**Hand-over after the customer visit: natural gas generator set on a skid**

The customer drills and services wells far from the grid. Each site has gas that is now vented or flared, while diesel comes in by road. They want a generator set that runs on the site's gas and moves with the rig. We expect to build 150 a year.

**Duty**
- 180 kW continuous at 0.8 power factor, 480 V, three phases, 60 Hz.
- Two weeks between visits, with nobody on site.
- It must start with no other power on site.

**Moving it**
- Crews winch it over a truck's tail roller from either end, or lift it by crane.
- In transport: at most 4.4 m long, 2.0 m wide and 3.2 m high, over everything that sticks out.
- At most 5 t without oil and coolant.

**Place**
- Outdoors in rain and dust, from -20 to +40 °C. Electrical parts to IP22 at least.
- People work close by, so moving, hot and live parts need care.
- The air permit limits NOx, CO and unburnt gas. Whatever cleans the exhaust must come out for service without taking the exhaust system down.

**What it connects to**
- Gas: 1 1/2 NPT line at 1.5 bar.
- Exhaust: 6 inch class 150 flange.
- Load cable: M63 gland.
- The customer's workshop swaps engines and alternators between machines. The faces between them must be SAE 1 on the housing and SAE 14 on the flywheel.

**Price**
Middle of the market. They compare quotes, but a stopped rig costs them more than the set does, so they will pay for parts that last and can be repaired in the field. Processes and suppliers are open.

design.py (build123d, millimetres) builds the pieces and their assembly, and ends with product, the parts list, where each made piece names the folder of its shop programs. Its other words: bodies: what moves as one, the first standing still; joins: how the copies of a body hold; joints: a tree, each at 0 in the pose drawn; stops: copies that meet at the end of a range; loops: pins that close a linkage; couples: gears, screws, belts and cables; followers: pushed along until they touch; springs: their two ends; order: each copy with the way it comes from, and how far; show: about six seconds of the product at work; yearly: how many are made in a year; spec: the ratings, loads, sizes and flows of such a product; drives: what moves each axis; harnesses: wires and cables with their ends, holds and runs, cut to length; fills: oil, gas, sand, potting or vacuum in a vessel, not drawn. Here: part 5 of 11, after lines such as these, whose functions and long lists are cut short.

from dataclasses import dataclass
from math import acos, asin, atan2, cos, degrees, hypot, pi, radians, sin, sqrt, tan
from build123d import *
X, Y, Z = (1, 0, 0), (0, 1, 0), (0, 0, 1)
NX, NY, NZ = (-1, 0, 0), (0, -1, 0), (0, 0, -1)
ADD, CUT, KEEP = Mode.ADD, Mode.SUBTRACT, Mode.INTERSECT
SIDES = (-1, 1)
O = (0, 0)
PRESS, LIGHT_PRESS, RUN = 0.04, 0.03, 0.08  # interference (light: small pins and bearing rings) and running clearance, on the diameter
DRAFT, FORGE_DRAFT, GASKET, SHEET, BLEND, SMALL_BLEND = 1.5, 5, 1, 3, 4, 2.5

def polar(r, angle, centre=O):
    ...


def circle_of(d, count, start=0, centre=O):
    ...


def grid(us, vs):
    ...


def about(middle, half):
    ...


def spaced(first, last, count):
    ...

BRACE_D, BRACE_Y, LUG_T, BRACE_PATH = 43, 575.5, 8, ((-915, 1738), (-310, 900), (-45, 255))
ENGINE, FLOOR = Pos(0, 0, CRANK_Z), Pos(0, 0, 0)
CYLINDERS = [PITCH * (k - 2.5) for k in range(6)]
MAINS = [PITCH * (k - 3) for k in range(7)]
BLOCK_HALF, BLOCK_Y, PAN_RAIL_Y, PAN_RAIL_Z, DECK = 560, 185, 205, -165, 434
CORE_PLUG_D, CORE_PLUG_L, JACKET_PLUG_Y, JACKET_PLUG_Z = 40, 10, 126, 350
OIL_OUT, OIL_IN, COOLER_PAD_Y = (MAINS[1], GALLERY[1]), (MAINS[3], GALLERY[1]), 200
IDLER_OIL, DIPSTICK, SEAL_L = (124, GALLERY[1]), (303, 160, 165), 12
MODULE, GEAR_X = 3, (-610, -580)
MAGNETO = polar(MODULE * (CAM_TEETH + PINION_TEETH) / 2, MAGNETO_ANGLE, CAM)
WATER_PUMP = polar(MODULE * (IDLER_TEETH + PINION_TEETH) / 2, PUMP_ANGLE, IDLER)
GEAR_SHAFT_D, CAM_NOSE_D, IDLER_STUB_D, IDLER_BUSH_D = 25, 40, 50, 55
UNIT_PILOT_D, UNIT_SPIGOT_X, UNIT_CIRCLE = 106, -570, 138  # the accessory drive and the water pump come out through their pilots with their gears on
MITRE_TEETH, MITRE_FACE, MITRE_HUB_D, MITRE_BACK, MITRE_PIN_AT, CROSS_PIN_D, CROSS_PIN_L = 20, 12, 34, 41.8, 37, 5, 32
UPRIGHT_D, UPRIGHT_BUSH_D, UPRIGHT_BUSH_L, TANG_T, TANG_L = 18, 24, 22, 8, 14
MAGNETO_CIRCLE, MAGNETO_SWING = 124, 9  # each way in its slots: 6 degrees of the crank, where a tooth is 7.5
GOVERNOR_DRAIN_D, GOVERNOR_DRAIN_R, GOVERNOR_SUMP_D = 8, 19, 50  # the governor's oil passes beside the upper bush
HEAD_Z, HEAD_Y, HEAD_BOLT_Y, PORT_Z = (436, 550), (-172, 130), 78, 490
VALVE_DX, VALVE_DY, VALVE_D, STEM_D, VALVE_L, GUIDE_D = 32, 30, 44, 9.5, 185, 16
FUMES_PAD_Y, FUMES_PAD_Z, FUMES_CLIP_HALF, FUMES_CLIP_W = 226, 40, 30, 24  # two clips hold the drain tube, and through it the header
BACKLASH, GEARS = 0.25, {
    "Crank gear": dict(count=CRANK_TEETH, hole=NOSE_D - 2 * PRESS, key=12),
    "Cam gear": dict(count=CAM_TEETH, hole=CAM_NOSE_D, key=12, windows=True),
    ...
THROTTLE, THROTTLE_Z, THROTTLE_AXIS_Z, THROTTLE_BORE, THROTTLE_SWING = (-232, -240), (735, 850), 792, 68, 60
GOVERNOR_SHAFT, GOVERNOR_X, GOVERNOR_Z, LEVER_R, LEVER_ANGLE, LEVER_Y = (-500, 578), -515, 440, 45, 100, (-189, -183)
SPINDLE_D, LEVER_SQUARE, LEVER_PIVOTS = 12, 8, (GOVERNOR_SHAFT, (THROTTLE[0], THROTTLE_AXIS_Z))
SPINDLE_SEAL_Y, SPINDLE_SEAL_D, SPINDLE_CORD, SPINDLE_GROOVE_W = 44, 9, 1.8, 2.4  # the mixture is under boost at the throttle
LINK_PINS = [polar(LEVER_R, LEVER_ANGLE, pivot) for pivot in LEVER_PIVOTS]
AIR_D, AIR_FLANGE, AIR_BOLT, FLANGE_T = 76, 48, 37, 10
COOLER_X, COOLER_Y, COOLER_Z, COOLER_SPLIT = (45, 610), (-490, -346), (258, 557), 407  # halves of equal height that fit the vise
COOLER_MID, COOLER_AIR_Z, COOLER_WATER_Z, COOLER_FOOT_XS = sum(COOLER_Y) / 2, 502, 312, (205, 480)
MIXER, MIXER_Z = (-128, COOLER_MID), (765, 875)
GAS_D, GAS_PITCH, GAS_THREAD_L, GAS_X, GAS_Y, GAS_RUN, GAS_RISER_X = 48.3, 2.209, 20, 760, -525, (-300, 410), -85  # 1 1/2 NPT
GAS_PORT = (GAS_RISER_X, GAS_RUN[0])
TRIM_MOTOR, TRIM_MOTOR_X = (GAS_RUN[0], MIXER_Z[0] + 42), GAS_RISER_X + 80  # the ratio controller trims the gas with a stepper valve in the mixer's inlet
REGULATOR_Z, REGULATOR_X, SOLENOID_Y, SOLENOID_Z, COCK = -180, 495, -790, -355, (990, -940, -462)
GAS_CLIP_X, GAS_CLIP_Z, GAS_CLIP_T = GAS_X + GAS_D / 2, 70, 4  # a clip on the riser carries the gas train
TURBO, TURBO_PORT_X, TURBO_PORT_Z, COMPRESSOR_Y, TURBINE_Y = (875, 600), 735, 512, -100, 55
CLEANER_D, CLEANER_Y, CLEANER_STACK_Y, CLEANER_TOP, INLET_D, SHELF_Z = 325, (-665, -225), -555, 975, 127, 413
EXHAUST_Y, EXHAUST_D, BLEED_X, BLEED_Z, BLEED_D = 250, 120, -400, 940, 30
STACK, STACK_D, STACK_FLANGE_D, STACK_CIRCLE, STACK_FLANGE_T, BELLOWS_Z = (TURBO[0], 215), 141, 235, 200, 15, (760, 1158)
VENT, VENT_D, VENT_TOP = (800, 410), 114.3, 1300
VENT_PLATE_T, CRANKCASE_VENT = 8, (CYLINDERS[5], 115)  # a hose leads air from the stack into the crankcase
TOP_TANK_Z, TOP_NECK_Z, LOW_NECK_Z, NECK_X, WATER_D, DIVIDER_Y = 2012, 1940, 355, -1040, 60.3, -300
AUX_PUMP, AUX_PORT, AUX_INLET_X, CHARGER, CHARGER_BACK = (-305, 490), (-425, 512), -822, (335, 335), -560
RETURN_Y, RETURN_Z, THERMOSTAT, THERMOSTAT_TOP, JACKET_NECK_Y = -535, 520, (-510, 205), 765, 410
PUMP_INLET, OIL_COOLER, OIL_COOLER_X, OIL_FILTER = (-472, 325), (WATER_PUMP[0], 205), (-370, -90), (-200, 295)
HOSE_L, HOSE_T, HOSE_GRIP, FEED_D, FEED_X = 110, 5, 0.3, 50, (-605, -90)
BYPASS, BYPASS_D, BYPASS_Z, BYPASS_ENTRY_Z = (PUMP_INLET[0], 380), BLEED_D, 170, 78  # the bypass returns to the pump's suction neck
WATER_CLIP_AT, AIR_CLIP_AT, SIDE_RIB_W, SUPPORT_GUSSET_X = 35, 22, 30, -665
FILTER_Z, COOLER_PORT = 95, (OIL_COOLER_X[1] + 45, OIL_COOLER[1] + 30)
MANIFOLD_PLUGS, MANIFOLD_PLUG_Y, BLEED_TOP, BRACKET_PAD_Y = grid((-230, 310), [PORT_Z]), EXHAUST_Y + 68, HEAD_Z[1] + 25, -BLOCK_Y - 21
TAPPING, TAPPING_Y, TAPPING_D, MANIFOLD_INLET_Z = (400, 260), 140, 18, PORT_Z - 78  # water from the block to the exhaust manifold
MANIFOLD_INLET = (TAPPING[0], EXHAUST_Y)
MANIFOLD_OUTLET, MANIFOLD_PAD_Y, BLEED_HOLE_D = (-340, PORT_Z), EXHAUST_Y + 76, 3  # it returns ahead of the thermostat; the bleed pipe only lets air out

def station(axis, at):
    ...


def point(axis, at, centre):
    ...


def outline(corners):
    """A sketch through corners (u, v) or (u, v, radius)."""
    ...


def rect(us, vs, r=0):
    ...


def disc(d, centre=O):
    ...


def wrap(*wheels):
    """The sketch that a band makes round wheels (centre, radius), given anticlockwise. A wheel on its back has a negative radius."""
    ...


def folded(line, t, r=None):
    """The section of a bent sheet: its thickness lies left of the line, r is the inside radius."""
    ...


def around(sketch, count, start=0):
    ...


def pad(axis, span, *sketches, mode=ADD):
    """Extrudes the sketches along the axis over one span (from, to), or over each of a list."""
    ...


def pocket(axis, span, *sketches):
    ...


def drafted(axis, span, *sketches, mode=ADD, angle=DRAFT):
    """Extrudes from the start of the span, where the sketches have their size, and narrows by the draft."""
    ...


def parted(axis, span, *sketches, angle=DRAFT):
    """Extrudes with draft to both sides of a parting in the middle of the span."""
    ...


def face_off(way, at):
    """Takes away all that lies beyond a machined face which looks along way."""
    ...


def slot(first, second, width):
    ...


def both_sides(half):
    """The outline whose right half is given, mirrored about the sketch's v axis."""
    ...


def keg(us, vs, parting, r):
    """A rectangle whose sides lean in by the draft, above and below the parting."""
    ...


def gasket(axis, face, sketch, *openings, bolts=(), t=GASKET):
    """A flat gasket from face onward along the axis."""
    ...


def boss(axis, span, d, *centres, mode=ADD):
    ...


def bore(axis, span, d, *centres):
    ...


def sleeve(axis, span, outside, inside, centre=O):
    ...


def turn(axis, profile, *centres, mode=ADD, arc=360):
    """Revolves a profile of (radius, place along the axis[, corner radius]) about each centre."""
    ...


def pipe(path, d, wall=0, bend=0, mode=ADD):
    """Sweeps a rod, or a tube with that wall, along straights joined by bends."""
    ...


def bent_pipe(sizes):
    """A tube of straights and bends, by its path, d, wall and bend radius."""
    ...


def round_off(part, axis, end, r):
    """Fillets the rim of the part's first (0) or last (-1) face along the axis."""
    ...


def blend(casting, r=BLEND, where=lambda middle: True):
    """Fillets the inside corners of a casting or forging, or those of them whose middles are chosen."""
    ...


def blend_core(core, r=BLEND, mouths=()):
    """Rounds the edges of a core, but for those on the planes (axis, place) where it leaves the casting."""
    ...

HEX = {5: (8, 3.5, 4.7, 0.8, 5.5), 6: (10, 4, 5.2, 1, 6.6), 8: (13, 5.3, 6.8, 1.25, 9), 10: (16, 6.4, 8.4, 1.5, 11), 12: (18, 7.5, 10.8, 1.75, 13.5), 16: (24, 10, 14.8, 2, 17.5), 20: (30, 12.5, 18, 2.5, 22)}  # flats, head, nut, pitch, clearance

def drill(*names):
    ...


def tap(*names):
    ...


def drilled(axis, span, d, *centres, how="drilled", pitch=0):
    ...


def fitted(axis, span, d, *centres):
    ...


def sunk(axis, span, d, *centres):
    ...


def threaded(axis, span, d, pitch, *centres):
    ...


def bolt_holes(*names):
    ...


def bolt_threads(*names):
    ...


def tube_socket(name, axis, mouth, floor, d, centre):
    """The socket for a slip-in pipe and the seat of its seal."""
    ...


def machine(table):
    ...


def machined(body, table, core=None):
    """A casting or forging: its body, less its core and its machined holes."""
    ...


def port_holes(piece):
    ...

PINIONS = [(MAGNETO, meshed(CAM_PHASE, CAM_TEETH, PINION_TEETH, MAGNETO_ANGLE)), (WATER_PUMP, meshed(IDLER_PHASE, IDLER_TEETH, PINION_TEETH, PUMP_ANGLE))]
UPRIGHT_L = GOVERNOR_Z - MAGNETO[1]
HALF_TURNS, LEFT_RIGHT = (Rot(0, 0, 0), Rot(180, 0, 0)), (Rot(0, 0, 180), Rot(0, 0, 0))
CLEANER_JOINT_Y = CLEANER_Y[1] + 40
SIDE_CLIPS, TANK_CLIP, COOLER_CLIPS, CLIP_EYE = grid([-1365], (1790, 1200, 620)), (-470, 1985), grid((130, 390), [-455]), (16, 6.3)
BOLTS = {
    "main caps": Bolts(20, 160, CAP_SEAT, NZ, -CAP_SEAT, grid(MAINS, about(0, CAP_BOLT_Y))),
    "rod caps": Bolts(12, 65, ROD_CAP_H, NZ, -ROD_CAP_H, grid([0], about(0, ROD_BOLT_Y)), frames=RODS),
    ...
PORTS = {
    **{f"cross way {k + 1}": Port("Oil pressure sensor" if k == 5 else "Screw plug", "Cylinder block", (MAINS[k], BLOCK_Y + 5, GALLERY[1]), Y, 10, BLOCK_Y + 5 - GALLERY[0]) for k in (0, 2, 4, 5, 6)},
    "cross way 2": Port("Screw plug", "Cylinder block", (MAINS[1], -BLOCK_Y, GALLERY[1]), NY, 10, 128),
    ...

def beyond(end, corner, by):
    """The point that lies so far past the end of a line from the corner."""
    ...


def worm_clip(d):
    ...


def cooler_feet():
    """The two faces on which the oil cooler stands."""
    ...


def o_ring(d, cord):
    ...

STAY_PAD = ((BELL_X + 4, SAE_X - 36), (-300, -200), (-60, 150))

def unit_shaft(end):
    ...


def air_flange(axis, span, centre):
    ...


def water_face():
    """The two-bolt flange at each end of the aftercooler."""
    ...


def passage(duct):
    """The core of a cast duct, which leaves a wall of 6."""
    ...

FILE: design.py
def throttle_body_casting():
    low, high = THROTTLE_Z
    with BuildPart() as p:
        boss(Z, (low + GASKET, high), THROTTLE_BORE + 14, THROTTLE)
        air_flange(Z, (low + GASKET, low + FLANGE_T), THROTTLE)
        air_flange(Z, (high - 12, high), THROTTLE)
        turn(Y, [(0, THROTTLE[1] - 59), (15, THROTTLE[1] - 58, 4), (15, LEVER_Y[0] - 0.2), (0, LEVER_Y[0] - 0.2)], LEVER_PIVOTS[1])
    return p.part


THROTTLE_BODY_HOLES = {
    "bore": fitted(Z, THROTTLE_Z, THROTTLE_BORE, THROTTLE),
    "shaft bore": fitted(Y, (LEVER_Y[0], THROTTLE[1] - 50), SPINDLE_D, LEVER_PIVOTS[1]),
    **bolt_holes("throttle body"),
    **bolt_threads("bend to throttle"),
}


def make_throttle_body():
    return machined(throttle_body_casting(), THROTTLE_BODY_HOLES)


LEVER_SEAT = Rot(0, 0, LEVER_ANGLE) * rect(*[about(0, (LEVER_SQUARE + PRESS) / 2)] * 2)
SPINDLE_GROOVE = ((SPINDLE_SEAL_D / 2, SPINDLE_D), about(SPINDLE_SEAL_Y, SPINDLE_GROOVE_W / 2))
THROTTLE_SHAFT_HOLES = {"butterfly threads": threaded(Z, (-1, -SPINDLE_D / 2), 5, 0.8, *[(0, y - THROTTLE[1]) for _, y in BOLTS["butterfly"].centres])}


def make_throttle_shaft():
    with BuildPart() as p:
        boss(Y, (-49, LEVER_Y[0] - THROTTLE[1]), SPINDLE_D - RUN)
        pad(Y, (LEVER_Y[0] - THROTTLE[1], LEVER_Y[1] - THROTTLE[1]), LEVER_SEAT)
        pocket(Z, (-1, SPINDLE_D), rect(about(0, SPINDLE_D), about(0, THROTTLE_BORE / 2)))
        turn(Y, rect(*SPINDLE_GROOVE), mode=CUT)
        machine(THROTTLE_SHAFT_HOLES)
    return p.part


def make_throttle_seal():
    return o_ring(SPINDLE_SEAL_D, SPINDLE_CORD)


def make_butterfly():
    with BuildPart() as p:
        boss(Z, about(0, 1), THROTTLE_BORE - 0.6)
        bore(Z, about(0, 1), 5.5, *grid([0], about(0, 16)))
    return p.part


LINK_Y = (LEVER_Y[1] + 0.2, LEVER_Y[1] + 4.2)
LEVER_HOLES, LINK_HOLES = {"pin hole": fitted(Y, LEVER_Y, 6, (LEVER_R, 0))}, {"eyes": fitted(Y, LINK_Y, 8, *LINK_PINS)}


def make_throttle_lever():
    with BuildPart() as p:
        pad(Y, LEVER_Y, wrap((O, 12), ((LEVER_R, 0), 9)))
        pocket(Y, LEVER_Y, rect(*[about(0, LEVER_SQUARE / 2)] * 2))
        machine(LEVER_HOLES)
    return p.part


def make_link_pin():
    with BuildPart() as p:
        turn(Y, [(0, -6), (3 + LIGHT_PRESS / 2, -6), (3 + LIGHT_PRESS / 2, 0), (4 - RUN / 2, 0), (4 - RUN / 2, 4.4), (7, 4.4), (7, 7), (0, 7)])
    return p.part


def make_throttle_link():
    with BuildPart() as p:
        pad(Y, LINK_Y, wrap(*((pin, 9) for pin in LINK_PINS)))
        machine(LINK_HOLES)
    return p.part


MIXTURE_BEND = dict(path=[(*THROTTLE, THROTTLE_Z[1] + GASKET), (*THROTTLE, 1000), (*MIXER, 1000), (*MIXER, MIXER_Z[1] + GASKET)], d=AIR_D, bend=90)
MIXTURE_BEND_HOLES = bolt_holes("bend to throttle", "bend to mixer")


def mixture_bend_body():
    with BuildPart() as p:
        air_flange(Z, (THROTTLE_Z[1] + GASKET, THROTTLE_Z[1] + FLANGE_T), THROTTLE)
        air_flange(Z, (MIXER_Z[1] + GASKET, MIXER_Z[1] + FLANGE_T), MIXER)
        pipe(**MIXTURE_BEND)
        blend(p.part)
    return p.part


def make_mixture_bend():
    return machined(mixture_bend_body(), MIXTURE_BEND_HOLES, passage(MIXTURE_BEND))


def make_gas_mixer():
    low, high = MIXER_Z
    with BuildPart() as p:
        turn(Z, [(0, low), (42, low), (42, low + 18), (62, low + 20, 5), (62, low + 58, 8), (44, low + 70), (42, high), (0, high)], MIXER)
        air_flange(Z, [(low, low + 13), (high - 13, high)], MIXER)
        pad(Z, (low + 15, low + 62), wrap((MIXER, 36), (GAS_PORT, 32)))
        boss(Y, (MIXER[1] - 74, MIXER[1]), 22, (MIXER[0], low + 38))  # mixture screw
        boss(X, (GAS_RISER_X, TRIM_MOTOR_X), 36, TRIM_MOTOR)
        bore(Z, MIXER_Z, AIR_D - 12, MIXER)
        bore(Z, (low + 15, low + 35), GAS_D, GAS_PORT)
        pocket(Z, (low + 35, low + 55), wrap((MIXER, 20), (GAS_PORT, 20)))
        tap("mixer", "bend to mixer")
    return p.part


COOLER_AIR, COOLER_WATER, DUCT_X = (COOLER_MID, COOLER_AIR_Z), (COOLER_MID, COOLER_WATER_Z), (TURBO_PORT_X + COOLER_X[1]) / 2
AIR_ELBOW = dict(path=[(COOLER_X[0] - GASKET, *COOLER_AIR), (*MIXER, COOLER_AIR_Z), (*MIXER, MIXER_Z[0] - GASKET)], d=AIR_D, bend=100)
AIR_ELBOW_HOLES = bolt_holes("air elbow", "mixer") | port_holes("Air elbow")


def air_elbow_body():
    port = PORTS["balance"].at
    with BuildPart() as p:
        air_flange(X, (COOLER_X[0] - FLANGE_T, COOLER_X[0] - GASKET), COOLER_AIR)
        air_flange(Z, (MIXER_Z[0] - FLANGE_T, MIXER_Z[0] - GASKET), MIXER)
        pipe(**AIR_ELBOW)
        boss(Z, (port[2], COOLER_AIR_Z), 28, port[:2])
        blend(p.part)
    return p.part


def make_air_elbow():
    return machined(air_elbow_body(), AIR_ELBOW_HOLES, passage(AIR_ELBOW))


DUCT_D, DUCT_GAP, DUCT_JOINT = AIR_D - 4, 20, Vector(DUCT_X, (COOLER_MID + COMPRESSOR_Y) / 2, COOLER_AIR_Z)  # a hump hose joins two like elbows, so that the turbocharger can move
CHARGE_DUCT = dict(path=[(COOLER_X[1] + GASKET, *COOLER_AIR), (DUCT_X, *COOLER_AIR), (DUCT_X, DUCT_JOINT.Y - DUCT_GAP / 2, COOLER_AIR_Z)], d=DUCT_D, bend=46)
CHARGE_DUCT_HOLES, CHARGE_DUCTS = bolt_holes("duct to cooler"), [ENGINE * Pos(DUCT_JOINT) * half * Pos(-DUCT_JOINT) for half in LEFT_RIGHT[::-1]]


def charge_duct_body():
    with BuildPart() as p:
        air_flange(X, (COOLER_X[1] + GASKET, COOLER_X[1] + FLANGE_T), COOLER_AIR)
        pipe(**CHARGE_DUCT)
        blend(p.part)
        turn(Y, disc(7, (DUCT_D / 2 - 2, CHARGE_DUCT["path"][-1][1] - 6)), (DUCT_X, COOLER_AIR_Z))  # hose bead
    return p.part


def make_charge_duct():
    return machined(charge_duct_body(), CHARGE_DUCT_HOLES, passage(CHARGE_DUCT))


def make_charge_hose():
    inside, outside = ([(r, -HOSE_L / 2), (r, -half), (r + 8, 0, crest), (r, half), (r, HOSE_L / 2)] for r, half, crest in (((DUCT_D - HOSE_GRIP) / 2, DUCT_GAP / 2, 6), (DUCT_D / 2 + HOSE_T, DUCT_GAP / 2 + 3, 10)))
    band = worm_clip(DUCT_D + 2 * HOSE_T - HOSE_GRIP)
    with BuildPart() as p:
        turn(Z, inside + outside[::-1])
        with Locations([(0, 0, z) for z in about(0, WATER_CLIP_AT)]):  # it comes with its two clips
            add(band)
    return p.part


COOLER_END, COOLER_WALL, FERRULE_D, FERRULE_L = 20, 7, 50, 45
CORE_BAFFLE_XS, CORE_BAFFLE_T = (155, 300, 535), 12  # they shut the way under the core, between the bosses on the floor
COOLER_RIM = rect(COOLER_X, (COOLER_Y[0] - 20, COOLER_Y[1] + 20), 8)


def cooler_section(split, far, inset):
    way = 1 if far > split else -1
    half, depth = (COOLER_Y[1] - COOLER_Y[0]) / 2 - inset, abs(far - split) - inset
    return Pos(COOLER_MID, 0) * both_sides([(half, split), (half - depth * tan(radians(DRAFT)), split + way * depth, 22 - inset)])


COOLER_BOLT_XS = [x for x, _ in BOLTS["cooler halves"].centres[::2]]


def cooler_half(split, far, rib_xs):
    """One half of the aftercooler's casing, from the split to its far face, with its flange and ribs."""
    way, (near, back) = (1 if far > split else -1), COOLER_Y
    pad(X, (COOLER_X[0] - 2, COOLER_X[1] + 2), cooler_section(split, far, 0))
    drafted(Z, (split, COOLER_SPLIT + 10 * way), rect((COOLER_X[0] - 10, COOLER_X[1] + 10), (near - 20, back + 20)))
    drafted(Z, (split, far - 24 * way), *(rect(about(x, 7), (near - 8, back + 8), 6) for x in rib_xs))
    face_off(NX, COOLER_X[0])
    face_off(X, COOLER_X[1])


def cooler_room(split, far):
    with BuildPart() as p:
        pad(X, (COOLER_X[0] + COOLER_END, COOLER_X[1] - COOLER_END), cooler_section(split, far, COOLER_WALL))
        fillet([e for e in p.edges() if e.bounding_box().size.X < 1 and abs(e.center().Z - split) > 1], 6)
    return p.part


def aftercooler_case_body():
    with BuildPart() as p:
        cooler_half(COOLER_SPLIT, COOLER_Z[0], COOLER_BOLT_XS)
        drafted(Z, (COOLER_SPLIT, COOLER_SPLIT - 28), *(slot((x, COOLER_Y[0] - 8), (x, COOLER_Y[1] + 8), 22) for x in COOLER_BOLT_XS))
        blend(p.part, SMALL_BLEND)
    return p.part


def aftercooler_case_core():
    with BuildPart() as p:
        add(cooler_room(COOLER_SPLIT, COOLER_Z[0]))
        bore(Z, (COOLER_Z[0], COOLER_Z[0] + 28), 24, *BOLTS["cooler feet"].centres)
        bore(Z, (COOLER_Z[0], COOLER_Z[0] + 16), 14, *COOLER_CLIPS)
        blend_core(p.part, mouths=[(Z, COOLER_SPLIT)])
    return p.part


AFTERCOOLER_CASE_HOLES = {
    **{f"{end} water port": fitted(X, (x, x - side * COOLER_END), FERRULE_D, COOLER_WATER) for end, x, side in zip(("front", "rear"), COOLER_X, SIDES)},
    "clip threads": threaded(Z, (COOLER_Z[0], COOLER_Z[0] + 8), 5, 0.8, *COOLER_CLIPS),
    **bolt_threads("cooler halves", "cooler feet", "water inlet", "return elbow"),
}


def make_aftercooler_case():
    return machined(aftercooler_case_body(), AFTERCOOLER_CASE_HOLES, aftercooler_case_core())


def aftercooler_cover_body():
    with BuildPart() as p:
        cooler_half(COOLER_SPLIT + GASKET, COOLER_Z[1], [(a + b) / 2 for a, b in zip(COOLER_BOLT_XS[::2], COOLER_BOLT_XS[1::2])])
        blend(p.part, SMALL_BLEND)
    return p.part


def aftercooler_cover_core():
    return cooler_room(COOLER_SPLIT + GASKET, COOLER_Z[1])


AFTERCOOLER_COVER_HOLES = {
    **{f"{end} air port": sunk(X, (x, x - side * COOLER_END), AIR_D - 12, COOLER_AIR) for end, x, side in zip(("front", "rear"), COOLER_X, SIDES)},
    **bolt_holes("cooler halves"),
    **bolt_threads("air elbow", "duct to cooler"),
}


def make_aftercooler_cover():
    return machined(aftercooler_cover_body(), AFTERCOOLER_COVER_HOLES, aftercooler_cover_core())


def make_aftercooler_gasket():
    room = rect((COOLER_X[0] + COOLER_END, COOLER_X[1] - COOLER_END), (COOLER_Y[0] + COOLER_WALL, COOLER_Y[1] - COOLER_WALL), 6)
    return gasket(Z, COOLER_SPLIT, COOLER_RIM, room, bolts=["cooler halves"])


def make_aftercooler_core():
    xs, tube = (COOLER_X[0] + 68, COOLER_X[1] - 68), (COOLER_X[0] + COOLER_END + 1, COOLER_X[1] - COOLER_END - 1)
    with BuildPart() as p:
        pad(X, xs, cooler_section(COOLER_SPLIT, COOLER_Z[0] + 21, COOLER_WALL + 1), cooler_section(COOLER_SPLIT, COOLER_Z[1], COOLER_WALL + 1))
        boss(X, tube, FERRULE_D + 6, COOLER_WATER)
        pad(X, [about(x, CORE_BAFFLE_T / 2) for x in CORE_BAFFLE_XS], cooler_section(COOLER_SPLIT, COOLER_Z[0], COOLER_WALL + 1))
        bore(X, COOLER_X, FERRULE_D - 6, COOLER_WATER)
        bore(X, [(x, x - side * FERRULE_L) for x, side in zip(COOLER_X, SIDES)], FERRULE_D, COOLER_WATER)
        pocket(X, xs, *(rect(about(y, 4), (COOLER_WATER_Z + 40, COOLER_Z[1] - 22)) for y in spaced(*about(COOLER_MID, 49), 8)))  # air ways between the fins
    return p.part


def make_water_ferrule():
    with BuildPart() as p:
        sleeve(Z, (-FERRULE_L, 0), FERRULE_D + 0.8, FERRULE_D - 6)
    return p.part


def aftercooler_bracket_body():
    wall, top, tip = BRACKET_PAD_Y, COOLER_Z[0], COOLER_MID - 55
    with BuildPart() as p:
        pad(X, about(0, 35), outline([(wall, 38), (wall, top, 10), (tip, top), (tip, top - 14, 4), (wall - 15, top - 14, 10), (wall - 15, 38, 4)]))
        pad(X, about(0, 5), outline([(wall - 10, 45), (wall - 10, top - 8), (tip + 60, top - 8)]))
        blend(p.part)
    return p.part


AFTERCOOLER_BRACKET_HOLES = {
    "block bolt holes": drilled(Y, (BRACKET_PAD_Y, BOLTS["cooler brackets"].seat), 13.5, *[(x - COOLER_FOOT_XS[0], z) for x, z in BOLTS["cooler brackets"].centres[:2]]),
    "cooler bolt holes": drilled(Z, (COOLER_Z[0], BOLTS["cooler feet"].seat), 11, *[(x - COOLER_FOOT_XS[0], y) for x, y in BOLTS["cooler feet"].centres[:2]]),
}


def make_aftercooler_bracket():
    return machined(aftercooler_bracket_body(), AFTERCOOLER_BRACKET_HOLES)


WATER_INLET_X = (FEED_X[1] - 25, COOLER_X[0] - GASKET)


def water_inlet_body():
    mouth, face = WATER_INLET_X
    with BuildPart() as p:
        turn(X, [(0, mouth), (39, mouth), (39, FEED_X[1] + 5, 4), (32, FEED_X[1] + 10, 4), (32, -45), (42, -35), (42, 5, 8), (34, 12, 6), (34, face), (0, face)], COOLER_WATER)
        pad(X, (COOLER_X[0] - FLANGE_T, face), water_face())
        parted(Y, about(COOLER_MID, 46), rect((-62, -34), about(COOLER_WATER_Z, 50), 8))
        turn(Z, [(0, COOLER_WATER_Z - 61), (11, COOLER_WATER_Z - 60, 3), (11, COOLER_WATER_Z + 60, 3), (0, COOLER_WATER_Z + 61)], (-15, COOLER_MID))  # vent and drain bosses
    return p.part


def water_inlet_core():
    mouth, face = WATER_INLET_X
    with BuildPart() as p:
        turn(X, [(0, mouth), (22, mouth), (22, -48, 6), (34, -34, 6), (34, 2, 6), (22, 14, 6), (22, face), (0, face)], COOLER_WATER)
    return p.part


WATER_INLET_HOLES = tube_socket("feed pipe", X, WATER_INLET_X[0], FEED_X[1], FEED_D, COOLER_WATER) | bolt_holes("water inlet")


def make_water_inlet():
    return machined(water_inlet_body(), WATER_INLET_HOLES, water_inlet_core())


FEED_PIPE = dict(path=[(FEED_X[0], *AUX_PORT), (-485, *AUX_PORT), (-295, *COOLER_WATER), (FEED_X[1], *COOLER_WATER)], d=FEED_D, wall=2.5, bend=100)


def make_aftercooler_feed_pipe():
    return bent_pipe(FEED_PIPE)


RETURN_ELBOW = dict(path=[(COOLER_X[1] + GASKET, *COOLER_WATER), (700, *COOLER_WATER), (700, RETURN_Y, RETURN_Z), (COOLER_X[1] - 3, RETURN_Y, RETURN_Z)], d=WATER_D, bend=38)
RETURN_ELBOW_HOLES = bolt_holes("return elbow")


def return_elbow_body():
    with BuildPart() as p:
        pad(X, (COOLER_X[1] + GASKET, COOLER_X[1] + FLANGE_T), water_face())
        pipe(**RETURN_ELBOW)
        blend(p.part)
    return p.part


def make_return_elbow():
    return machined(return_elbow_body(), RETURN_ELBOW_HOLES, passage(RETURN_ELBOW))


GAS_PIPE = dict(d=GAS_D, wall=3.7, bend=75)
GAS_RISER = GAS_PIPE | dict(path=[(GAS_X, GAS_Y, REGULATOR_Z + 55), (GAS_X, GAS_Y, GAS_RUN[1]), (GAS_X, *GAS_RUN), (GAS_RISER_X, *GAS_RUN), (*GAS_PORT, MIXER_Z[0] + 33)])
GAS_ELBOW = GAS_PIPE | dict(path=[(GAS_X, GAS_Y, REGULATOR_Z - 55), (GAS_X, GAS_Y, SOLENOID_Z), (GAS_X, SOLENOID_Y + 45, SOLENOID_Z)])
GAS_INLET = GAS_PIPE | dict(path=[(GAS_X, SOLENOID_Y - 45, SOLENOID_Z), (GAS_X, COCK[1], SOLENOID_Z), (COCK[0] - 90, *COCK[1:]), (COCK[0] - 35, *COCK[1:])])


def make_gas_riser():
    return bent_pipe(GAS_RISER)


def make_gas_regulator():
    z, body = REGULATOR_Z, (GAS_X, GAS_Y)
    with BuildPart() as p:
        turn(Z, [(0, z - 45), (75, z - 45, 30), (140, z + 5), (165, z + 5, 4), (165, z + 28, 4), (140, z + 28), (60, z + 62, 40), (36, z + 75, 10), (32, z + 205), (36, z + 207), (36, z + 245, 10), (0, z + 245)], (REGULATOR_X, GAS_Y))
        boss(Z, (z - 2, z + 34), 13, *circle_of(306, 12, 15, (REGULATOR_X, GAS_Y)))
        boss(X, (REGULATOR_X + 60, GAS_X), 58, (GAS_Y, z))
        turn(Z, [(0, z + 20), (30, z + 20), (30, z + 95), (42, z + 98), (42, z + 122, 8), (0, z + 122)], (REGULATOR_X + 125, GAS_Y + 10))  # vent
        turn(Z, [(0, z - 75), (36, z - 75), (36, z - 52), (31, z - 46), (46, z - 20, 20), (46, z + 20, 20), (31, z + 46), (36, z + 52), (36, z + 75), (0, z + 75)], body)
        pad(Y, (GAS_Y - 58, GAS_Y), outline(circle_of(44, 6, 0, (GAS_X, z))))
        pad(Z, [about(z + side * 62, 10) for side in SIDES], outline(circle_of(86, 6, 0, body)))  # union nuts
        bore(Z, about(z, 75), 38, body)
        bore(Z, [(z + side * 75, z + side * 52) for side in SIDES], GAS_D, body)
    return p.part


def make_gas_elbow_pipe():
    return bent_pipe(GAS_ELBOW)


def make_gas_solenoid_valve():
    with BuildPart() as p:
        pad(Y, about(0, 65), outline(circle_of(72, 6)))
        turn(Z, [(0, -42), (42, -42, 18), (42, 30), (54, 34), (54, 52, 6), (14, 62), (14, 95), (0, 95)])
        pad(Y, about(0, 32), rect(about(0, 34), (92, 165), 10))
        bore(Y, about(0, 65), 38)
        bore(Y, [(side * 65, side * 42) for side in SIDES], GAS_D)
    return p.part


def make_gas_inlet_pipe():
    return bent_pipe(GAS_INLET)


def make_gas_cock():
    with BuildPart() as p:
        pad(X, [(-55, -32), (32, 55)], outline(circle_of(66, 6)))
        boss(X, about(0, 32), 68)
        boss(Z, (0, 44), 26)
        pad(Z, (20, 50), rect((14, 22), (-18, -10)), rect((-18, -10), (14, 22)))  # handle stops
        bore(X, about(0, 55), 38)
        bore(X, [(-55, -32), (32, 55)], GAS_D)
        bore(Z, (22, 44), 12)
    return p.part


def make_gas_cock_handle():
    with BuildPart() as p:
        boss(Z, (22, 52), 12 - RUN)
        pad(Z, (44, 48), wrap((O, 10), ((95, 0), 10)))
    return p.part


def make_air_cleaner():
    (mouth, back), r, stack = CLEANER_Y, CLEANER_D / 2, (TURBO[0], CLEANER_STACK_Y)
    with BuildPart() as p:
        turn(Y, [(0, mouth), (r + 12, mouth), (r + 12, mouth + 14), (r, mouth + 16), (r, back, 25), (INLET_D / 2, back), (INLET_D / 2, CLEANER_JOINT_Y - 2), (0, CLEANER_JOINT_Y - 2)], TURBO)
        feet = [about(y, 14) for _, y in BOLTS["air cleaner"].centres[:2]]
        pad(Y, feet, disc(CLEANER_D + 6, TURBO), rect(about(TURBO[0], 70), (SHELF_Z, SHELF_Z + 60)))
        turn(Z, [(0, TURBO[1]), (88, TURBO[1]), (88, 785), (91, 785), (91, 800), (86, 800), (86, CLEANER_TOP), (0, CLEANER_TOP)], stack)
        turn(Y, [(0, mouth), (r - 2, mouth), (r - 2, back - 2, 23), (INLET_D / 2 - 2, back - 2), (INLET_D / 2 - 2, CLEANER_JOINT_Y), (0, CLEANER_JOINT_Y)], TURBO, mode=CUT)
        bore(Z, (TURBO[1], CLEANER_TOP), 168, stack)
        tap("air cleaner", "cleaner lid")
    return p.part


def make_air_filter_element():
    with BuildPart() as p:
        sleeve(Y, (CLEANER_Y[0] - 12, CLEANER_Y[1] - 2), 240, 140)
    return p.part


def make_air_cleaner_lid():
    y, r = CLEANER_Y[0], CLEANER_D / 2
    with BuildPart() as p:
        turn(Y, [(0, y - 12), (120.2, y - 12), (120.2, y), (r + 13, y), (r + 13, y - 6), (r - 5, y - 6), (r - 10, y - 24, 6), (r - 28, y - 24, 5), (r - 34, y - 15), (0, y - 15)], TURBO)
        pad(Y, (y - 24, y - 14), wrap(*((end, 11) for end in circle_of(CLEANER_D - 60, 2, 48, TURBO))))
        drill("cleaner lid")
    return p.part


def rain_cap(neck, d, height):
    with BuildPart() as p:
        turn(Z, [(0, height), (0.36 * d, height, 12), (0.39 * d, 0.7 * height), (d / 2, 0.66 * height, 8), (d / 2, 10), (d / 2 - 3, 10), (d / 2 - 3, 0.55 * height), (0, 0.6 * height)])
        sleeve(Z, (-25, 0), neck + 6, neck)
        pad(Z, (0, 0.6 * height), *around(rect((neck / 2 - 4, neck / 2 + 3), about(0, 8)), 6))
    return p.part


def make_air_inlet_cap():
    return rain_cap(172, 365, 115)


def make_air_hose():
    with BuildPart() as p:
        sleeve(Z, about(0, 36), INLET_D + 2 * HOSE_T, INLET_D - HOSE_GRIP)
    return p.part


def make_air_hose_clip():
    return worm_clip(INLET_D + 2 * HOSE_T)


def make_cleaner_shelf():
    with BuildPart() as p:
        pad(X, (TURBO[0] - 80, TURBO[0] + 110), folded([(-192, 280), (-192, SHELF_Z), (-615, SHELF_Z)], 8, 10))
        drill("cleaner shelf", "air cleaner")
    return p.part


STAY_D, STAY_ENDS = 20, (Vector(630, -308, 45), Vector(900, -560, SHELF_Z - 8))


def make_shelf_stay():
    foot, top = STAY_ENDS
    with BuildPart() as p:
        pipe([beyond(foot, top, 50), beyond(top, foot, 50)], STAY_D)
        pad(X, (500, 1000), rect((-700, foot.Y), (0, top.Z)), mode=KEEP)
    return p.part


STAY_FOOT_HOLES = {"clip threads": threaded(X, (GAS_CLIP_X, GAS_CLIP_X + LUG_T), 8, 1.25, *BOLTS["gas clip"].centres)}


def make_stay_foot():
    """The foot of the shelf's stay, with an arm to the gas riser."""
    face, (low, high) = STAY_PAD[1][0], about(GAS_CLIP_Z, 40)
    with BuildPart() as p:
        pad(Y, (face - LUG_T, face), outline([(602, -22, 8), (662, -22, 8), (662, low, 15), (700, low), (700, high), (602, high, 8)]))
        pad(Z, (low, high), folded([(GAS_CLIP_X + LUG_T, GAS_Y - 58), (GAS_CLIP_X + LUG_T, face), (700, face)], LUG_T, 10))
        drill("stay foot")
        machine(STAY_FOOT_HOLES)
    return p.part


def make_gas_pipe_clip():
    r, span = GAS_D / 2, about(GAS_CLIP_Z, 15)
    with BuildPart() as p:
        pad(X, (GAS_CLIP_X - GAS_CLIP_T, GAS_CLIP_X), rect(about(GAS_Y, 56), span, 4))
        for reach, mode in ((r + GAS_CLIP_T, ADD), (r, CUT)):
            pad(Z, span, slot((GAS_CLIP_X, GAS_Y), (GAS_X, GAS_Y), 2 * reach), mode=mode)
        face_off(X, GAS_CLIP_X)
        drill("gas clip")
    return p.part


def make_vent_bracket():
    with BuildPart() as p:
        pad(X, about(VENT[0], 68), folded([(VENT[1] + 68, SHELF_Z), (192, SHELF_Z), (192, 280)], VENT_PLATE_T, 10))
        machine(port_holes("Vent bracket"))
        drill("vent bracket")
    return p.part


def make_vent_stack():
    with BuildPart() as p:
        sleeve(Z, (SHELF_Z, VENT_TOP), VENT_D, VENT_D - 6)
    return p.part


def make_vent_cap():
    return rain_cap(VENT_D, 240, 90)


# ---- Exhaust manifold and turbocharger
EXHAUST_AXIS, TURBINE_PORT, EXHAUST_PORTS = (EXHAUST_Y, PORT_Z), (TURBINE_Y, TURBO_PORT_Z), [x + VALVE_DX for x in CYLINDERS]
EXHAUST_TAIL = dict(path=[(520, *EXHAUST_AXIS), (585, *EXHAUST_AXIS), (640, *TURBINE_PORT), (TURBO_PORT_X - GASKET, *TURBINE_PORT)], d=88, bend=52)
EXHAUST_FLANGES = [rect(about(x, 57), about(PORT_Z, 33), 16) for x in EXHAUST_PORTS]
TURBINE_FLANGE, BLEED = rect(about(TURBINE_Y, 58), about(TURBO_PORT_Z, 58), 13), (BLEED_X, THERMOSTAT[1])


def exhaust_branches(wall):
    return [rect(about(x, 17 + wall), about(PORT_Z, 21 + wall), 6 + wall) for x in EXHAUST_PORTS]


def exhaust_manifold_body():
    r, face = EXHAUST_D / 2, HEAD_Y[1] + GASKET
    bands = [corner for x in MAINS[2:5:2] for corner in ((r, x + VALVE_DX - 10), (r + 4, x + VALVE_DX - 7), (r + 4, x + VALVE_DX + 7), (r, x + VALVE_DX + 10))]
    with BuildPart() as p:
        turn(X, [(0, -454), (r, -452, 20), *bands, (r, 540, 12), (0, 542)], EXHAUST_AXIS)
        pad(Y, (face, EXHAUST_Y), *(keg(about(x, 25), about(PORT_Z, 29), PORT_Z, 12) for x in EXHAUST_PORTS))
        pad(Y, (face, HEAD_Y[1] + 14), *EXHAUST_FLANGES)
        drafted(Z, (PORT_Z + 10, BLEED_TOP), disc(BLEED_D + 19, BLEED))
        drafted(Z, (PORT_Z - 30, MANIFOLD_INLET_Z), disc(52, MANIFOLD_INLET))
        boss(Y, (EXHAUST_Y, MANIFOLD_PLUG_Y), 56, *MANIFOLD_PLUGS)
        boss(Y, (EXHAUST_Y, MANIFOLD_PAD_Y), 46, MANIFOLD_OUTLET)
        pad(Y, (EXHAUST_Y, MANIFOLD_PAD_Y), slot(*BOLTS["upper fumes clip"].centres, FUMES_CLIP_W))
        pipe(**EXHAUST_TAIL)
        pad(X, (TURBO_PORT_X - 14, TURBO_PORT_X - GASKET), TURBINE_FLANGE)
        blend(p.part, SMALL_BLEND)
    return p.part


def exhaust_manifold_core():
    """The water jacket, and within it the gas passage."""
    with BuildPart() as p:
        turn(X, rect((-53, -45), (-432, 515), 3), EXHAUST_AXIS)
        pocket(Y, (HEAD_Y[1], EXHAUST_Y), *exhaust_branches(7))
        boss(Z, (PORT_Z + 32, BLEED_TOP), BLEED_D - 5, BLEED)
        boss(Y, (EXHAUST_Y + 46, MANIFOLD_PLUG_Y), CORE_PLUG_D - 6, *MANIFOLD_PLUGS)
        boss(Y, (EXHAUST_Y + 46, MANIFOLD_PAD_Y - PORTS["manifold outlet"].depth), 30, MANIFOLD_OUTLET)
        turn(X, [(0, -444), (38, -444, 12), (38, 520), (0, 520)], EXHAUST_AXIS)
        pad(Y, (HEAD_Y[1] + GASKET, EXHAUST_Y), *exhaust_branches(0))
        pipe(**EXHAUST_TAIL | {"d": 72})
    return p.part


EXHAUST_MANIFOLD_HOLES = {
    **tube_socket("bleed pipe", Z, BLEED_TOP, HEAD_Z[1] + 5, BLEED_D, BLEED),
    "core plug seats": fitted(Y, (MANIFOLD_PLUG_Y, MANIFOLD_PLUG_Y - 12), CORE_PLUG_D, *MANIFOLD_PLUGS),
    "water inlet": sunk(Z, (MANIFOLD_INLET_Z, PORT_Z - 49), BLEED_D - 5, MANIFOLD_INLET),
    **port_holes("Exhaust manifold"),
    **bolt_threads("upper fumes clip"),
    **tube_socket("water pipe", Z, MANIFOLD_INLET_Z, MANIFOLD_INLET_Z + 20, BLEED_D, MANIFOLD_INLET),
    **bolt_holes("exhaust manifold", "turbine"),
}


def make_exhaust_manifold():
    return machined(exhaust_manifold_body(), EXHAUST_MANIFOLD_HOLES, exhaust_manifold_core())


def make_exhaust_gasket():
    strip = rect((EXHAUST_PORTS[0], EXHAUST_PORTS[-1]), about(PORT_Z, 10)) + EXHAUST_FLANGES
    return gasket(Y, HEAD_Y[1], strip, *exhaust_branches(0.5), bolts=["exhaust manifold"])


def make_turbine_gasket():
    return gasket(X, TURBO_PORT_X - GASKET, TURBINE_FLANGE, disc(73, TURBINE_PORT), bolts=["turbine"])


def make_turbine_housing():
    y = TURBINE_Y
    with BuildPart() as p:
        turn(Y, [(0, COMPRESSOR_Y + 42), (62, COMPRESSOR_Y + 42), (62, -45), (45, -40), (45, y - 55), (70, y - 50), (70, y - 42), (120, y - 42, 38), (120, y + 38, 38), (70, y + 38), (70, y + 41), (93, y + 41), (93, y + 55), (0, y + 55)], TURBO)
        boss(X, (TURBO_PORT_X, TURBO[0]), 76, (y, TURBO_PORT_Z))
        pad(X, (TURBO_PORT_X, TURBO_PORT_X + 20), rect(about(y, 58), about(TURBO_PORT_Z, 58), 13))
        turn(Y, [(0, COMPRESSOR_Y), (8, COMPRESSOR_Y), (8, y - 32), (108, y - 32, 28), (108, y + 28, 28), (52, y + 28), (56, y + 55), (0, y + 55)], TURBO, mode=CUT)
        bore(X, (TURBO_PORT_X, TURBO[0] - 10), 56, (y, TURBO_PORT_Z))
        tap("turbine", "exhaust elbow")
    return p.part


def make_compressor_housing():
    y = COMPRESSOR_Y
    with BuildPart() as p:
        turn(Y, [(0, CLEANER_JOINT_Y + 2), (INLET_D / 2, CLEANER_JOINT_Y + 2), (INLET_D / 2, y - 42), (132, y - 42, 40), (132, y + 42, 40), (0, y + 42)], TURBO)
        boss(X, (TURBO_PORT_X, TURBO[0]), 72, (y, COOLER_AIR_Z))
        air_flange(X, (TURBO_PORT_X, TURBO_PORT_X + 14), (y, COOLER_AIR_Z))
        turn(Y, [(0, CLEANER_JOINT_Y), (58, CLEANER_JOINT_Y), (50, y - 33), (116, y - 33, 30), (116, y + 33, 30), (8, y + 33), (8, y + 42), (0, y + 42)], TURBO, mode=CUT)
        bore(X, (TURBO_PORT_X, TURBO[0] - 10), 58, (y, COOLER_AIR_Z))
        tap("duct to turbo")
    return p.part


def make_turbo_rotor():
    cold, hot, shaft = COMPRESSOR_Y + 32.8, TURBINE_Y - 31.8, 8 - RUN / 2
    with BuildPart() as p:
        turn(Y, [(0, cold - 52), (10, cold - 50), (14, cold - 10, 15), (48, cold - 3), (48, cold), (shaft, cold), (shaft, hot), (46, hot), (46, hot + 4), (16, hot + 10, 12), (11, hot + 48), (0, hot + 50)])
        pad(Y, [(cold - 42, cold - 2), (hot + 2, hot + 42)], *around(rect((8, 44), about(0, 1)), 10))
    return p.part


ELBOW_Y, ELBOW_FLANGE_D = TURBINE_Y + 55, 186

EXHAUST_ELBOW = dict(path=[point(Y, ELBOW_Y + GASKET, TURBO), (*STACK, TURBO[1]), (*STACK, BELLOWS_Z[0] - GASKET)], d=130, bend=80)
ELBOW_TOP_Z = (BELLOWS_Z[0] - GASKET, BELLOWS_Z[0] - 20)
EXHAUST_ELBOW_HOLES = bolt_holes("exhaust elbow") | {"bellows threads": threaded(Z, ELBOW_TOP_Z, 16, 2, *BOLTS["bellows foot"].centres)}


def exhaust_elbow_body():
    with BuildPart() as p:
        boss(Y, (ELBOW_Y + GASKET, BOLTS["exhaust elbow"].seat), ELBOW_FLANGE_D, TURBO)
        boss(Z, ELBOW_TOP_Z, STACK_FLANGE_D, STACK)
        pipe(**EXHAUST_ELBOW)
        blend(p.part)
    return p.part


def make_exhaust_elbow():
    return machined(exhaust_elbow_body(), EXHAUST_ELBOW_HOLES, passage(EXHAUST_ELBOW))


def make_elbow_gasket():
    return gasket(Y, ELBOW_Y, disc(ELBOW_FLANGE_D, TURBO), disc(119, TURBO), bolts=["exhaust elbow"])


def make_stack_gasket():
    return gasket(Z, 0, disc(STACK_FLANGE_D, STACK), disc(130, STACK), bolts=["bellows foot"])


# ---- Accessories
MAGNETO_X, COLUMN = BOLTS["magneto"].depth(10), (GOVERNOR_X, MAGNETO[0])
GOVERNOR_DRAIN = polar(GOVERNOR_DRAIN_R, 180, COLUMN)


def accessory_drive_body(stock=0):
    drain = PORTS["governor drain"].at
    with BuildPart() as p:
        turn(X, [(0, -BLOCK_HALF), (73, -BLOCK_HALF), (73, 12 - BLOCK_HALF), (55, 12 - BLOCK_HALF, 3), (55, MAGNETO_X - 14, 6), (73, MAGNETO_X - 14, 2), (73, MAGNETO_X), (0, MAGNETO_X)], MAGNETO)
        boss(X, (-BLOCK_HALF, 12 - BLOCK_HALF), 23, *BOLTS["accessory drive"].centres)
        boss(X, (UNIT_SPIGOT_X, -BLOCK_HALF), UNIT_PILOT_D - RUN / 2 + 2 * stock, MAGNETO)
        turn(Z, [(0, MAGNETO[1]), (29, MAGNETO[1]), (32, 275, 4), (42, 280, 3), (42, 300, 3), (35, 305, 4), (35, GOVERNOR_Z), (0, GOVERNOR_Z)], COLUMN)
        pad(Z, (GOVERNOR_Z - 10, GOVERNOR_Z), rect(about(COLUMN[0], 44), about(COLUMN[1], 44), 10))
        boss(X, (drain[0], GOVERNOR_X), 26, drain[1:])
    return p.part


def accessory_drive_core():
    with BuildPart() as p:
        turn(X, [(0, UNIT_SPIGOT_X), (48, UNIT_SPIGOT_X), (48, MAGNETO_X - 38, 4), (42, MAGNETO_X - 32), (42, MAGNETO_X), (0, MAGNETO_X)], MAGNETO)
    return p.part


ACCESSORY_DRIVE_HOLES = {
    "magneto pilot": fitted(X, (MAGNETO_X, MAGNETO_X - 37), 90, MAGNETO),
    "upright bore": fitted(Z, (GOVERNOR_Z, MAGNETO[1] + 45), UPRIGHT_BUSH_D, COLUMN),
    "drain way": drilled(Z, (GOVERNOR_Z, PORTS["governor drain"].at[2]), GOVERNOR_DRAIN_D, GOVERNOR_DRAIN),
    **port_holes("Accessory drive"),
    **bolt_holes("accessory drive", "governor"),
    **bolt_threads("magneto"),
}


def make_accessory_drive():
    return machined(accessory_drive_body(), ACCESSORY_DRIVE_HOLES, accessory_drive_core())


def mitre_gear(hole):
    """A mitre gear along Z, with the apex of its pitch cone at the origin."""
    cone = MODULE * MITRE_TEETH / sqrt(2)
    flank = lambda height: pi * MODULE / 4 - BACKLASH - height * tan(radians(20))
    tooth = both_sides([(flank(-MODULE), -1.6 * MODULE), (flank(0), 0), (flank(MODULE) - 0.2, MODULE)])
    heel, toe = cone, cone - MITRE_FACE
    root = lambda along: ((along - 1.25 * MODULE * along / cone) / sqrt(2), (along + 1.25 * MODULE * along / cone) / sqrt(2))
    with BuildPart() as p:
        turn(Z, [(hole / 2, root(toe)[1] + 1.5), (root(toe)[0] - 1.5, root(toe)[1] + 1.5), root(toe), root(heel), (root(heel)[0] - 1.5, root(heel)[1] + 1.5),
                 (MITRE_HUB_D / 2, root(heel)[1] + 1.5), (MITRE_HUB_D / 2, MITRE_BACK), (hole / 2, MITRE_BACK)])
        one = loft([Plane(Vector(1, 0, 1) * along / sqrt(2), x_dir=NY, z_dir=(1, 0, 1)) * tooth.transform_geometry(Matrix([[along / cone, 0, 0, 0], [0, along / cone, 0, 0], [0, 0, 1, 0]]))
                    for along in (toe + 0.2, heel - 0.2)], ruled=True, mode=Mode.PRIVATE)
        with PolarLocations(0, MITRE_TEETH):
            add(one)
        bore(X, about(0, MITRE_HUB_D / 2), CROSS_PIN_D, (0, MITRE_PIN_AT))
    return p.part


def make_driving_mitre_gear():
    return mitre_gear(GEAR_SHAFT_D + RUN / 2)


def make_driven_mitre_gear():
    return mitre_gear(UPRIGHT_D)


def make_spring_pin():
    with BuildPart() as p:
        sleeve(X, about(0, CROSS_PIN_L / 2), CROSS_PIN_D + 0.08, CROSS_PIN_D - 2)
    return p.part


UPRIGHT_HOLES = {"pin hole": drilled(X, (UPRIGHT_D / 2, -UPRIGHT_D / 2), CROSS_PIN_D, (0, MITRE_PIN_AT))}
TANG_Z, UPRIGHT_R = (UPRIGHT_L + 6, UPRIGHT_L + 6 + TANG_L), (UPRIGHT_D - RUN) / 2
UPRIGHT_GROOVE, UPRIGHT_GROOVE_D = (UPRIGHT_L, UPRIGHT_L + 1.3), 17  # for a circlip DIN 471 18 x 1.2
UPRIGHT = [(0, 25), (UPRIGHT_R - 1, 25), (UPRIGHT_R, 26), (UPRIGHT_R, UPRIGHT_GROOVE[0]), *grid([UPRIGHT_GROOVE_D / 2], UPRIGHT_GROOVE), (UPRIGHT_R, UPRIGHT_GROOVE[1]), (UPRIGHT_R, TANG_Z[1]), (0, TANG_Z[1])]


def make_upright_shaft():
    with BuildPart() as p:
        turn(Z, UPRIGHT)
        pocket(Z, TANG_Z, *around(rect(about(0, UPRIGHT_D), (TANG_T / 2, UPRIGHT_D)), 2))
        machine(UPRIGHT_HOLES)
    return p.part


def make_upright_circlip():
    span = (UPRIGHT_GROOVE[0] + 0.05, UPRIGHT_GROOVE[1] - 0.05)
    with BuildPart() as p:
        pad(Z, span, disc(21.6) + rect((8, 12.4), about(0, 5), 1))
        pocket(Z, span, disc(UPRIGHT_GROOVE_D), rect((0, 13), about(0, 0.7)), *(disc(2, (10.3, y)) for y in about(0, 2.8)))
    return p.part


def make_upright_bush():
    return bearing_ring(UPRIGHT_BUSH_D, UPRIGHT_D, UPRIGHT_BUSH_L)


def make_governor_ballhead():
    with BuildPart() as p:
        boss(Z, (TANG_Z[0] + 1, UPRIGHT_L + 70), 28 - RUN)
        pocket(Z, TANG_Z, rect(about(0, 14), about(0, (TANG_T + RUN) / 2)))
    return p.part


def make_magneto():
    face, (y, z) = BOLTS["magneto"].depth(10), MAGNETO
    with BuildPart() as p:
        boss(X, (face, face + 10), 146, MAGNETO)
        boss(X, (face - 30, face), 90 - RUN, MAGNETO)
        pad(X, (face + 10, -352), rect(about(y, 48), (z - 88, z + 62), 16))
        pad(Y, about(y, 42), rect((face + 14, -372), (z + 62, z + 190), 8))
        pad(Y, (y - 54, y), rect((-418, -366), (z - 62, z + 10), 5))
        boss(X, (-352, -330), 34, MAGNETO)
        bore(X, (face - 30, -380), GEAR_SHAFT_D + RUN, MAGNETO)
        for angle in (0, 180):
            with BuildSketch(station(X, face)):
                SlotArc(Edge.make_three_point_arc(*(polar(MAGNETO_CIRCLE / 2, angle + k * MAGNETO_SWING, MAGNETO) for k in (-1, 0, 1))), HEX[8][4])
            extrude(amount=10, mode=CUT)
    return p.part


def make_magneto_shaft():
    with BuildPart() as p:
        add(unit_shaft(-380), rotation=(PINIONS[0][1], 0, 0))
        bore(Y, about(0, GEAR_SHAFT_D), CROSS_PIN_D, (GOVERNOR_X + MITRE_PIN_AT, 0))
    return p.part


def make_governor():
    y = MAGNETO[0]
    with BuildPart() as p:
        pad(Z, (GOVERNOR_Z, GOVERNOR_Z + 172), rect((GOVERNOR_X - 44, GOVERNOR_X + 66), about(y, 44), 12))
        round_off(p, Z, -1, 10)
        turn(Y, [(0, y - 60), (30, y - 60, 6), (32, y - 52), (48, y - 52, 4), (48, y), (0, y)], (GOVERNOR_X + 42, GOVERNOR_Z + 118))
        boss(Z, (GOVERNOR_Z + 172, GOVERNOR_Z + 195), 16, (GOVERNOR_X, y))  # speed screw
        bore(Y, (y + 4, y + 44), SPINDLE_D + RUN, GOVERNOR_SHAFT)
        bore(Z, (GOVERNOR_Z, GOVERNOR_Z + 70), 28, COLUMN)
        bore(Z, (GOVERNOR_Z, GOVERNOR_Z + 12), GOVERNOR_SUMP_D, COLUMN)
        bore(Z, (GOVERNOR_Z, GOVERNOR_Z + 70), GOVERNOR_DRAIN_D, GOVERNOR_DRAIN)  # from the servo
        tap("governor")
    return p.part


def make_governor_shaft():
    with BuildPart() as p:
        boss(Y, (MAGNETO[0] + 4, LEVER_Y[0]), SPINDLE_D)
        pad(Y, LEVER_Y, LEVER_SEAT)
    return p.part


def make_water_pump():
    x, outlet = PUMP_INLET[0], (PUMP_INLET[0] - 25, OIL_COOLER_X[0] - 20)
    bypass = [(*BYPASS, BYPASS_Z), (*BYPASS, BYPASS_ENTRY_Z), (*PUMP_INLET, BYPASS_ENTRY_Z)]
    with BuildPart() as p:
        turn(X, [(0, -BLOCK_HALF), (80, -BLOCK_HALF), (80, 12 - BLOCK_HALF), (40, 12 - BLOCK_HALF), (40, x - 34), (70, x - 34, 14), (70, x + 36, 20), (0, x + 36)], WATER_PUMP)
        boss(Z, (2, WATER_PUMP[1]), WATER_D, PUMP_INLET)
        boss(X, outlet, 74, OIL_COOLER)
        boss(X, (UNIT_SPIGOT_X, -BLOCK_HALF), UNIT_PILOT_D - RUN / 2, WATER_PUMP)
        pipe(bypass, BYPASS_D + 6, bend=24)
        boss(Z, (BYPASS_Z - 8, BYPASS_Z + 20), BYPASS_D + 18, BYPASS)
        bore(X, about(x, 20), 116, WATER_PUMP)
        bore(Z, (2, WATER_PUMP[1] - 10), 46, PUMP_INLET)
        bore(X, (x - 15, outlet[1]), FEED_D + 0.5, OIL_COOLER)
        pipe(bypass, BYPASS_D - 6, bend=24, mode=CUT)
        machine(tube_socket("bypass pipe", Z, BYPASS_Z + 20, BYPASS_Z, BYPASS_D, BYPASS))
        bore(X, (outlet[1] - SEAL_L, outlet[1]), FEED_D + 8, OIL_COOLER)
        bore(X, (UNIT_SPIGOT_X, x - 30), GEAR_SHAFT_D + RUN, WATER_PUMP)
        drill("water pump")
    return p.part


def make_water_pump_shaft():
    return unit_shaft(PUMP_INLET[0] - 30)


def make_oil_cooler():
    (front, rear), seat, (y, z) = OIL_COOLER_X, COOLER_PAD_Y + GASKET, OIL_COOLER
    oil_ways = [[point(Y, seat, OIL_OUT), point(Y, y, OIL_OUT), (OIL_OUT[0], y, z - 40)], [point(Y, seat, OIL_IN), point(Y, 262, OIL_IN), (-120, OIL_FILTER[1], FILTER_Z + 20), (*OIL_FILTER, FILTER_Z + 20)]]
    with BuildPart() as p:
        turn(X, [(0, front - 38), (FEED_D / 2, front - 38), (FEED_D / 2, front - 20), (42, front - 20), (68, front), (68, front + 16), (61, front + 16), (61, rear - 16), (68, rear - 16), (68, rear), (60, rear),
                 (56, rear + 80, 35), (0, rear + 80)], OIL_COOLER)
        pad(Y, (seat, BOLTS["oil cooler"].seat), *cooler_feet())
        pad(Y, (seat, y - 20), *(rect(about(x, 26), about(z + 12, 48), 18) for x, _ in BOLTS["oil cooler"].centres[::2]))
        turn(Z, [(0, FILTER_Z - 18), (19.05, FILTER_Z - 18), (19.05, FILTER_Z), (70, FILTER_Z), (70, FILTER_Z + 28, 10), (42, FILTER_Z + 36), (42, z - 20), (0, z - 20)], OIL_FILTER)
        for way in oil_ways:
            pipe(way, 30, bend=30)
        for way in oil_ways:
            pipe(way, 18, bend=30, mode=CUT)
        bore(X, (front + 12, rear - 12), 104, OIL_COOLER)  # the oil round the tube bundle, and its way through the filter
        boss(X, (front, rear), 64, OIL_COOLER)
        bore(Z, (FILTER_Z + 8, z - 42), 24, OIL_FILTER)
        bore(X, (front - 38, rear + 55), 44, OIL_COOLER)
        bore(Y, (seat, y), 36, COOLER_PORT)
        drill("oil cooler")
    return p.part
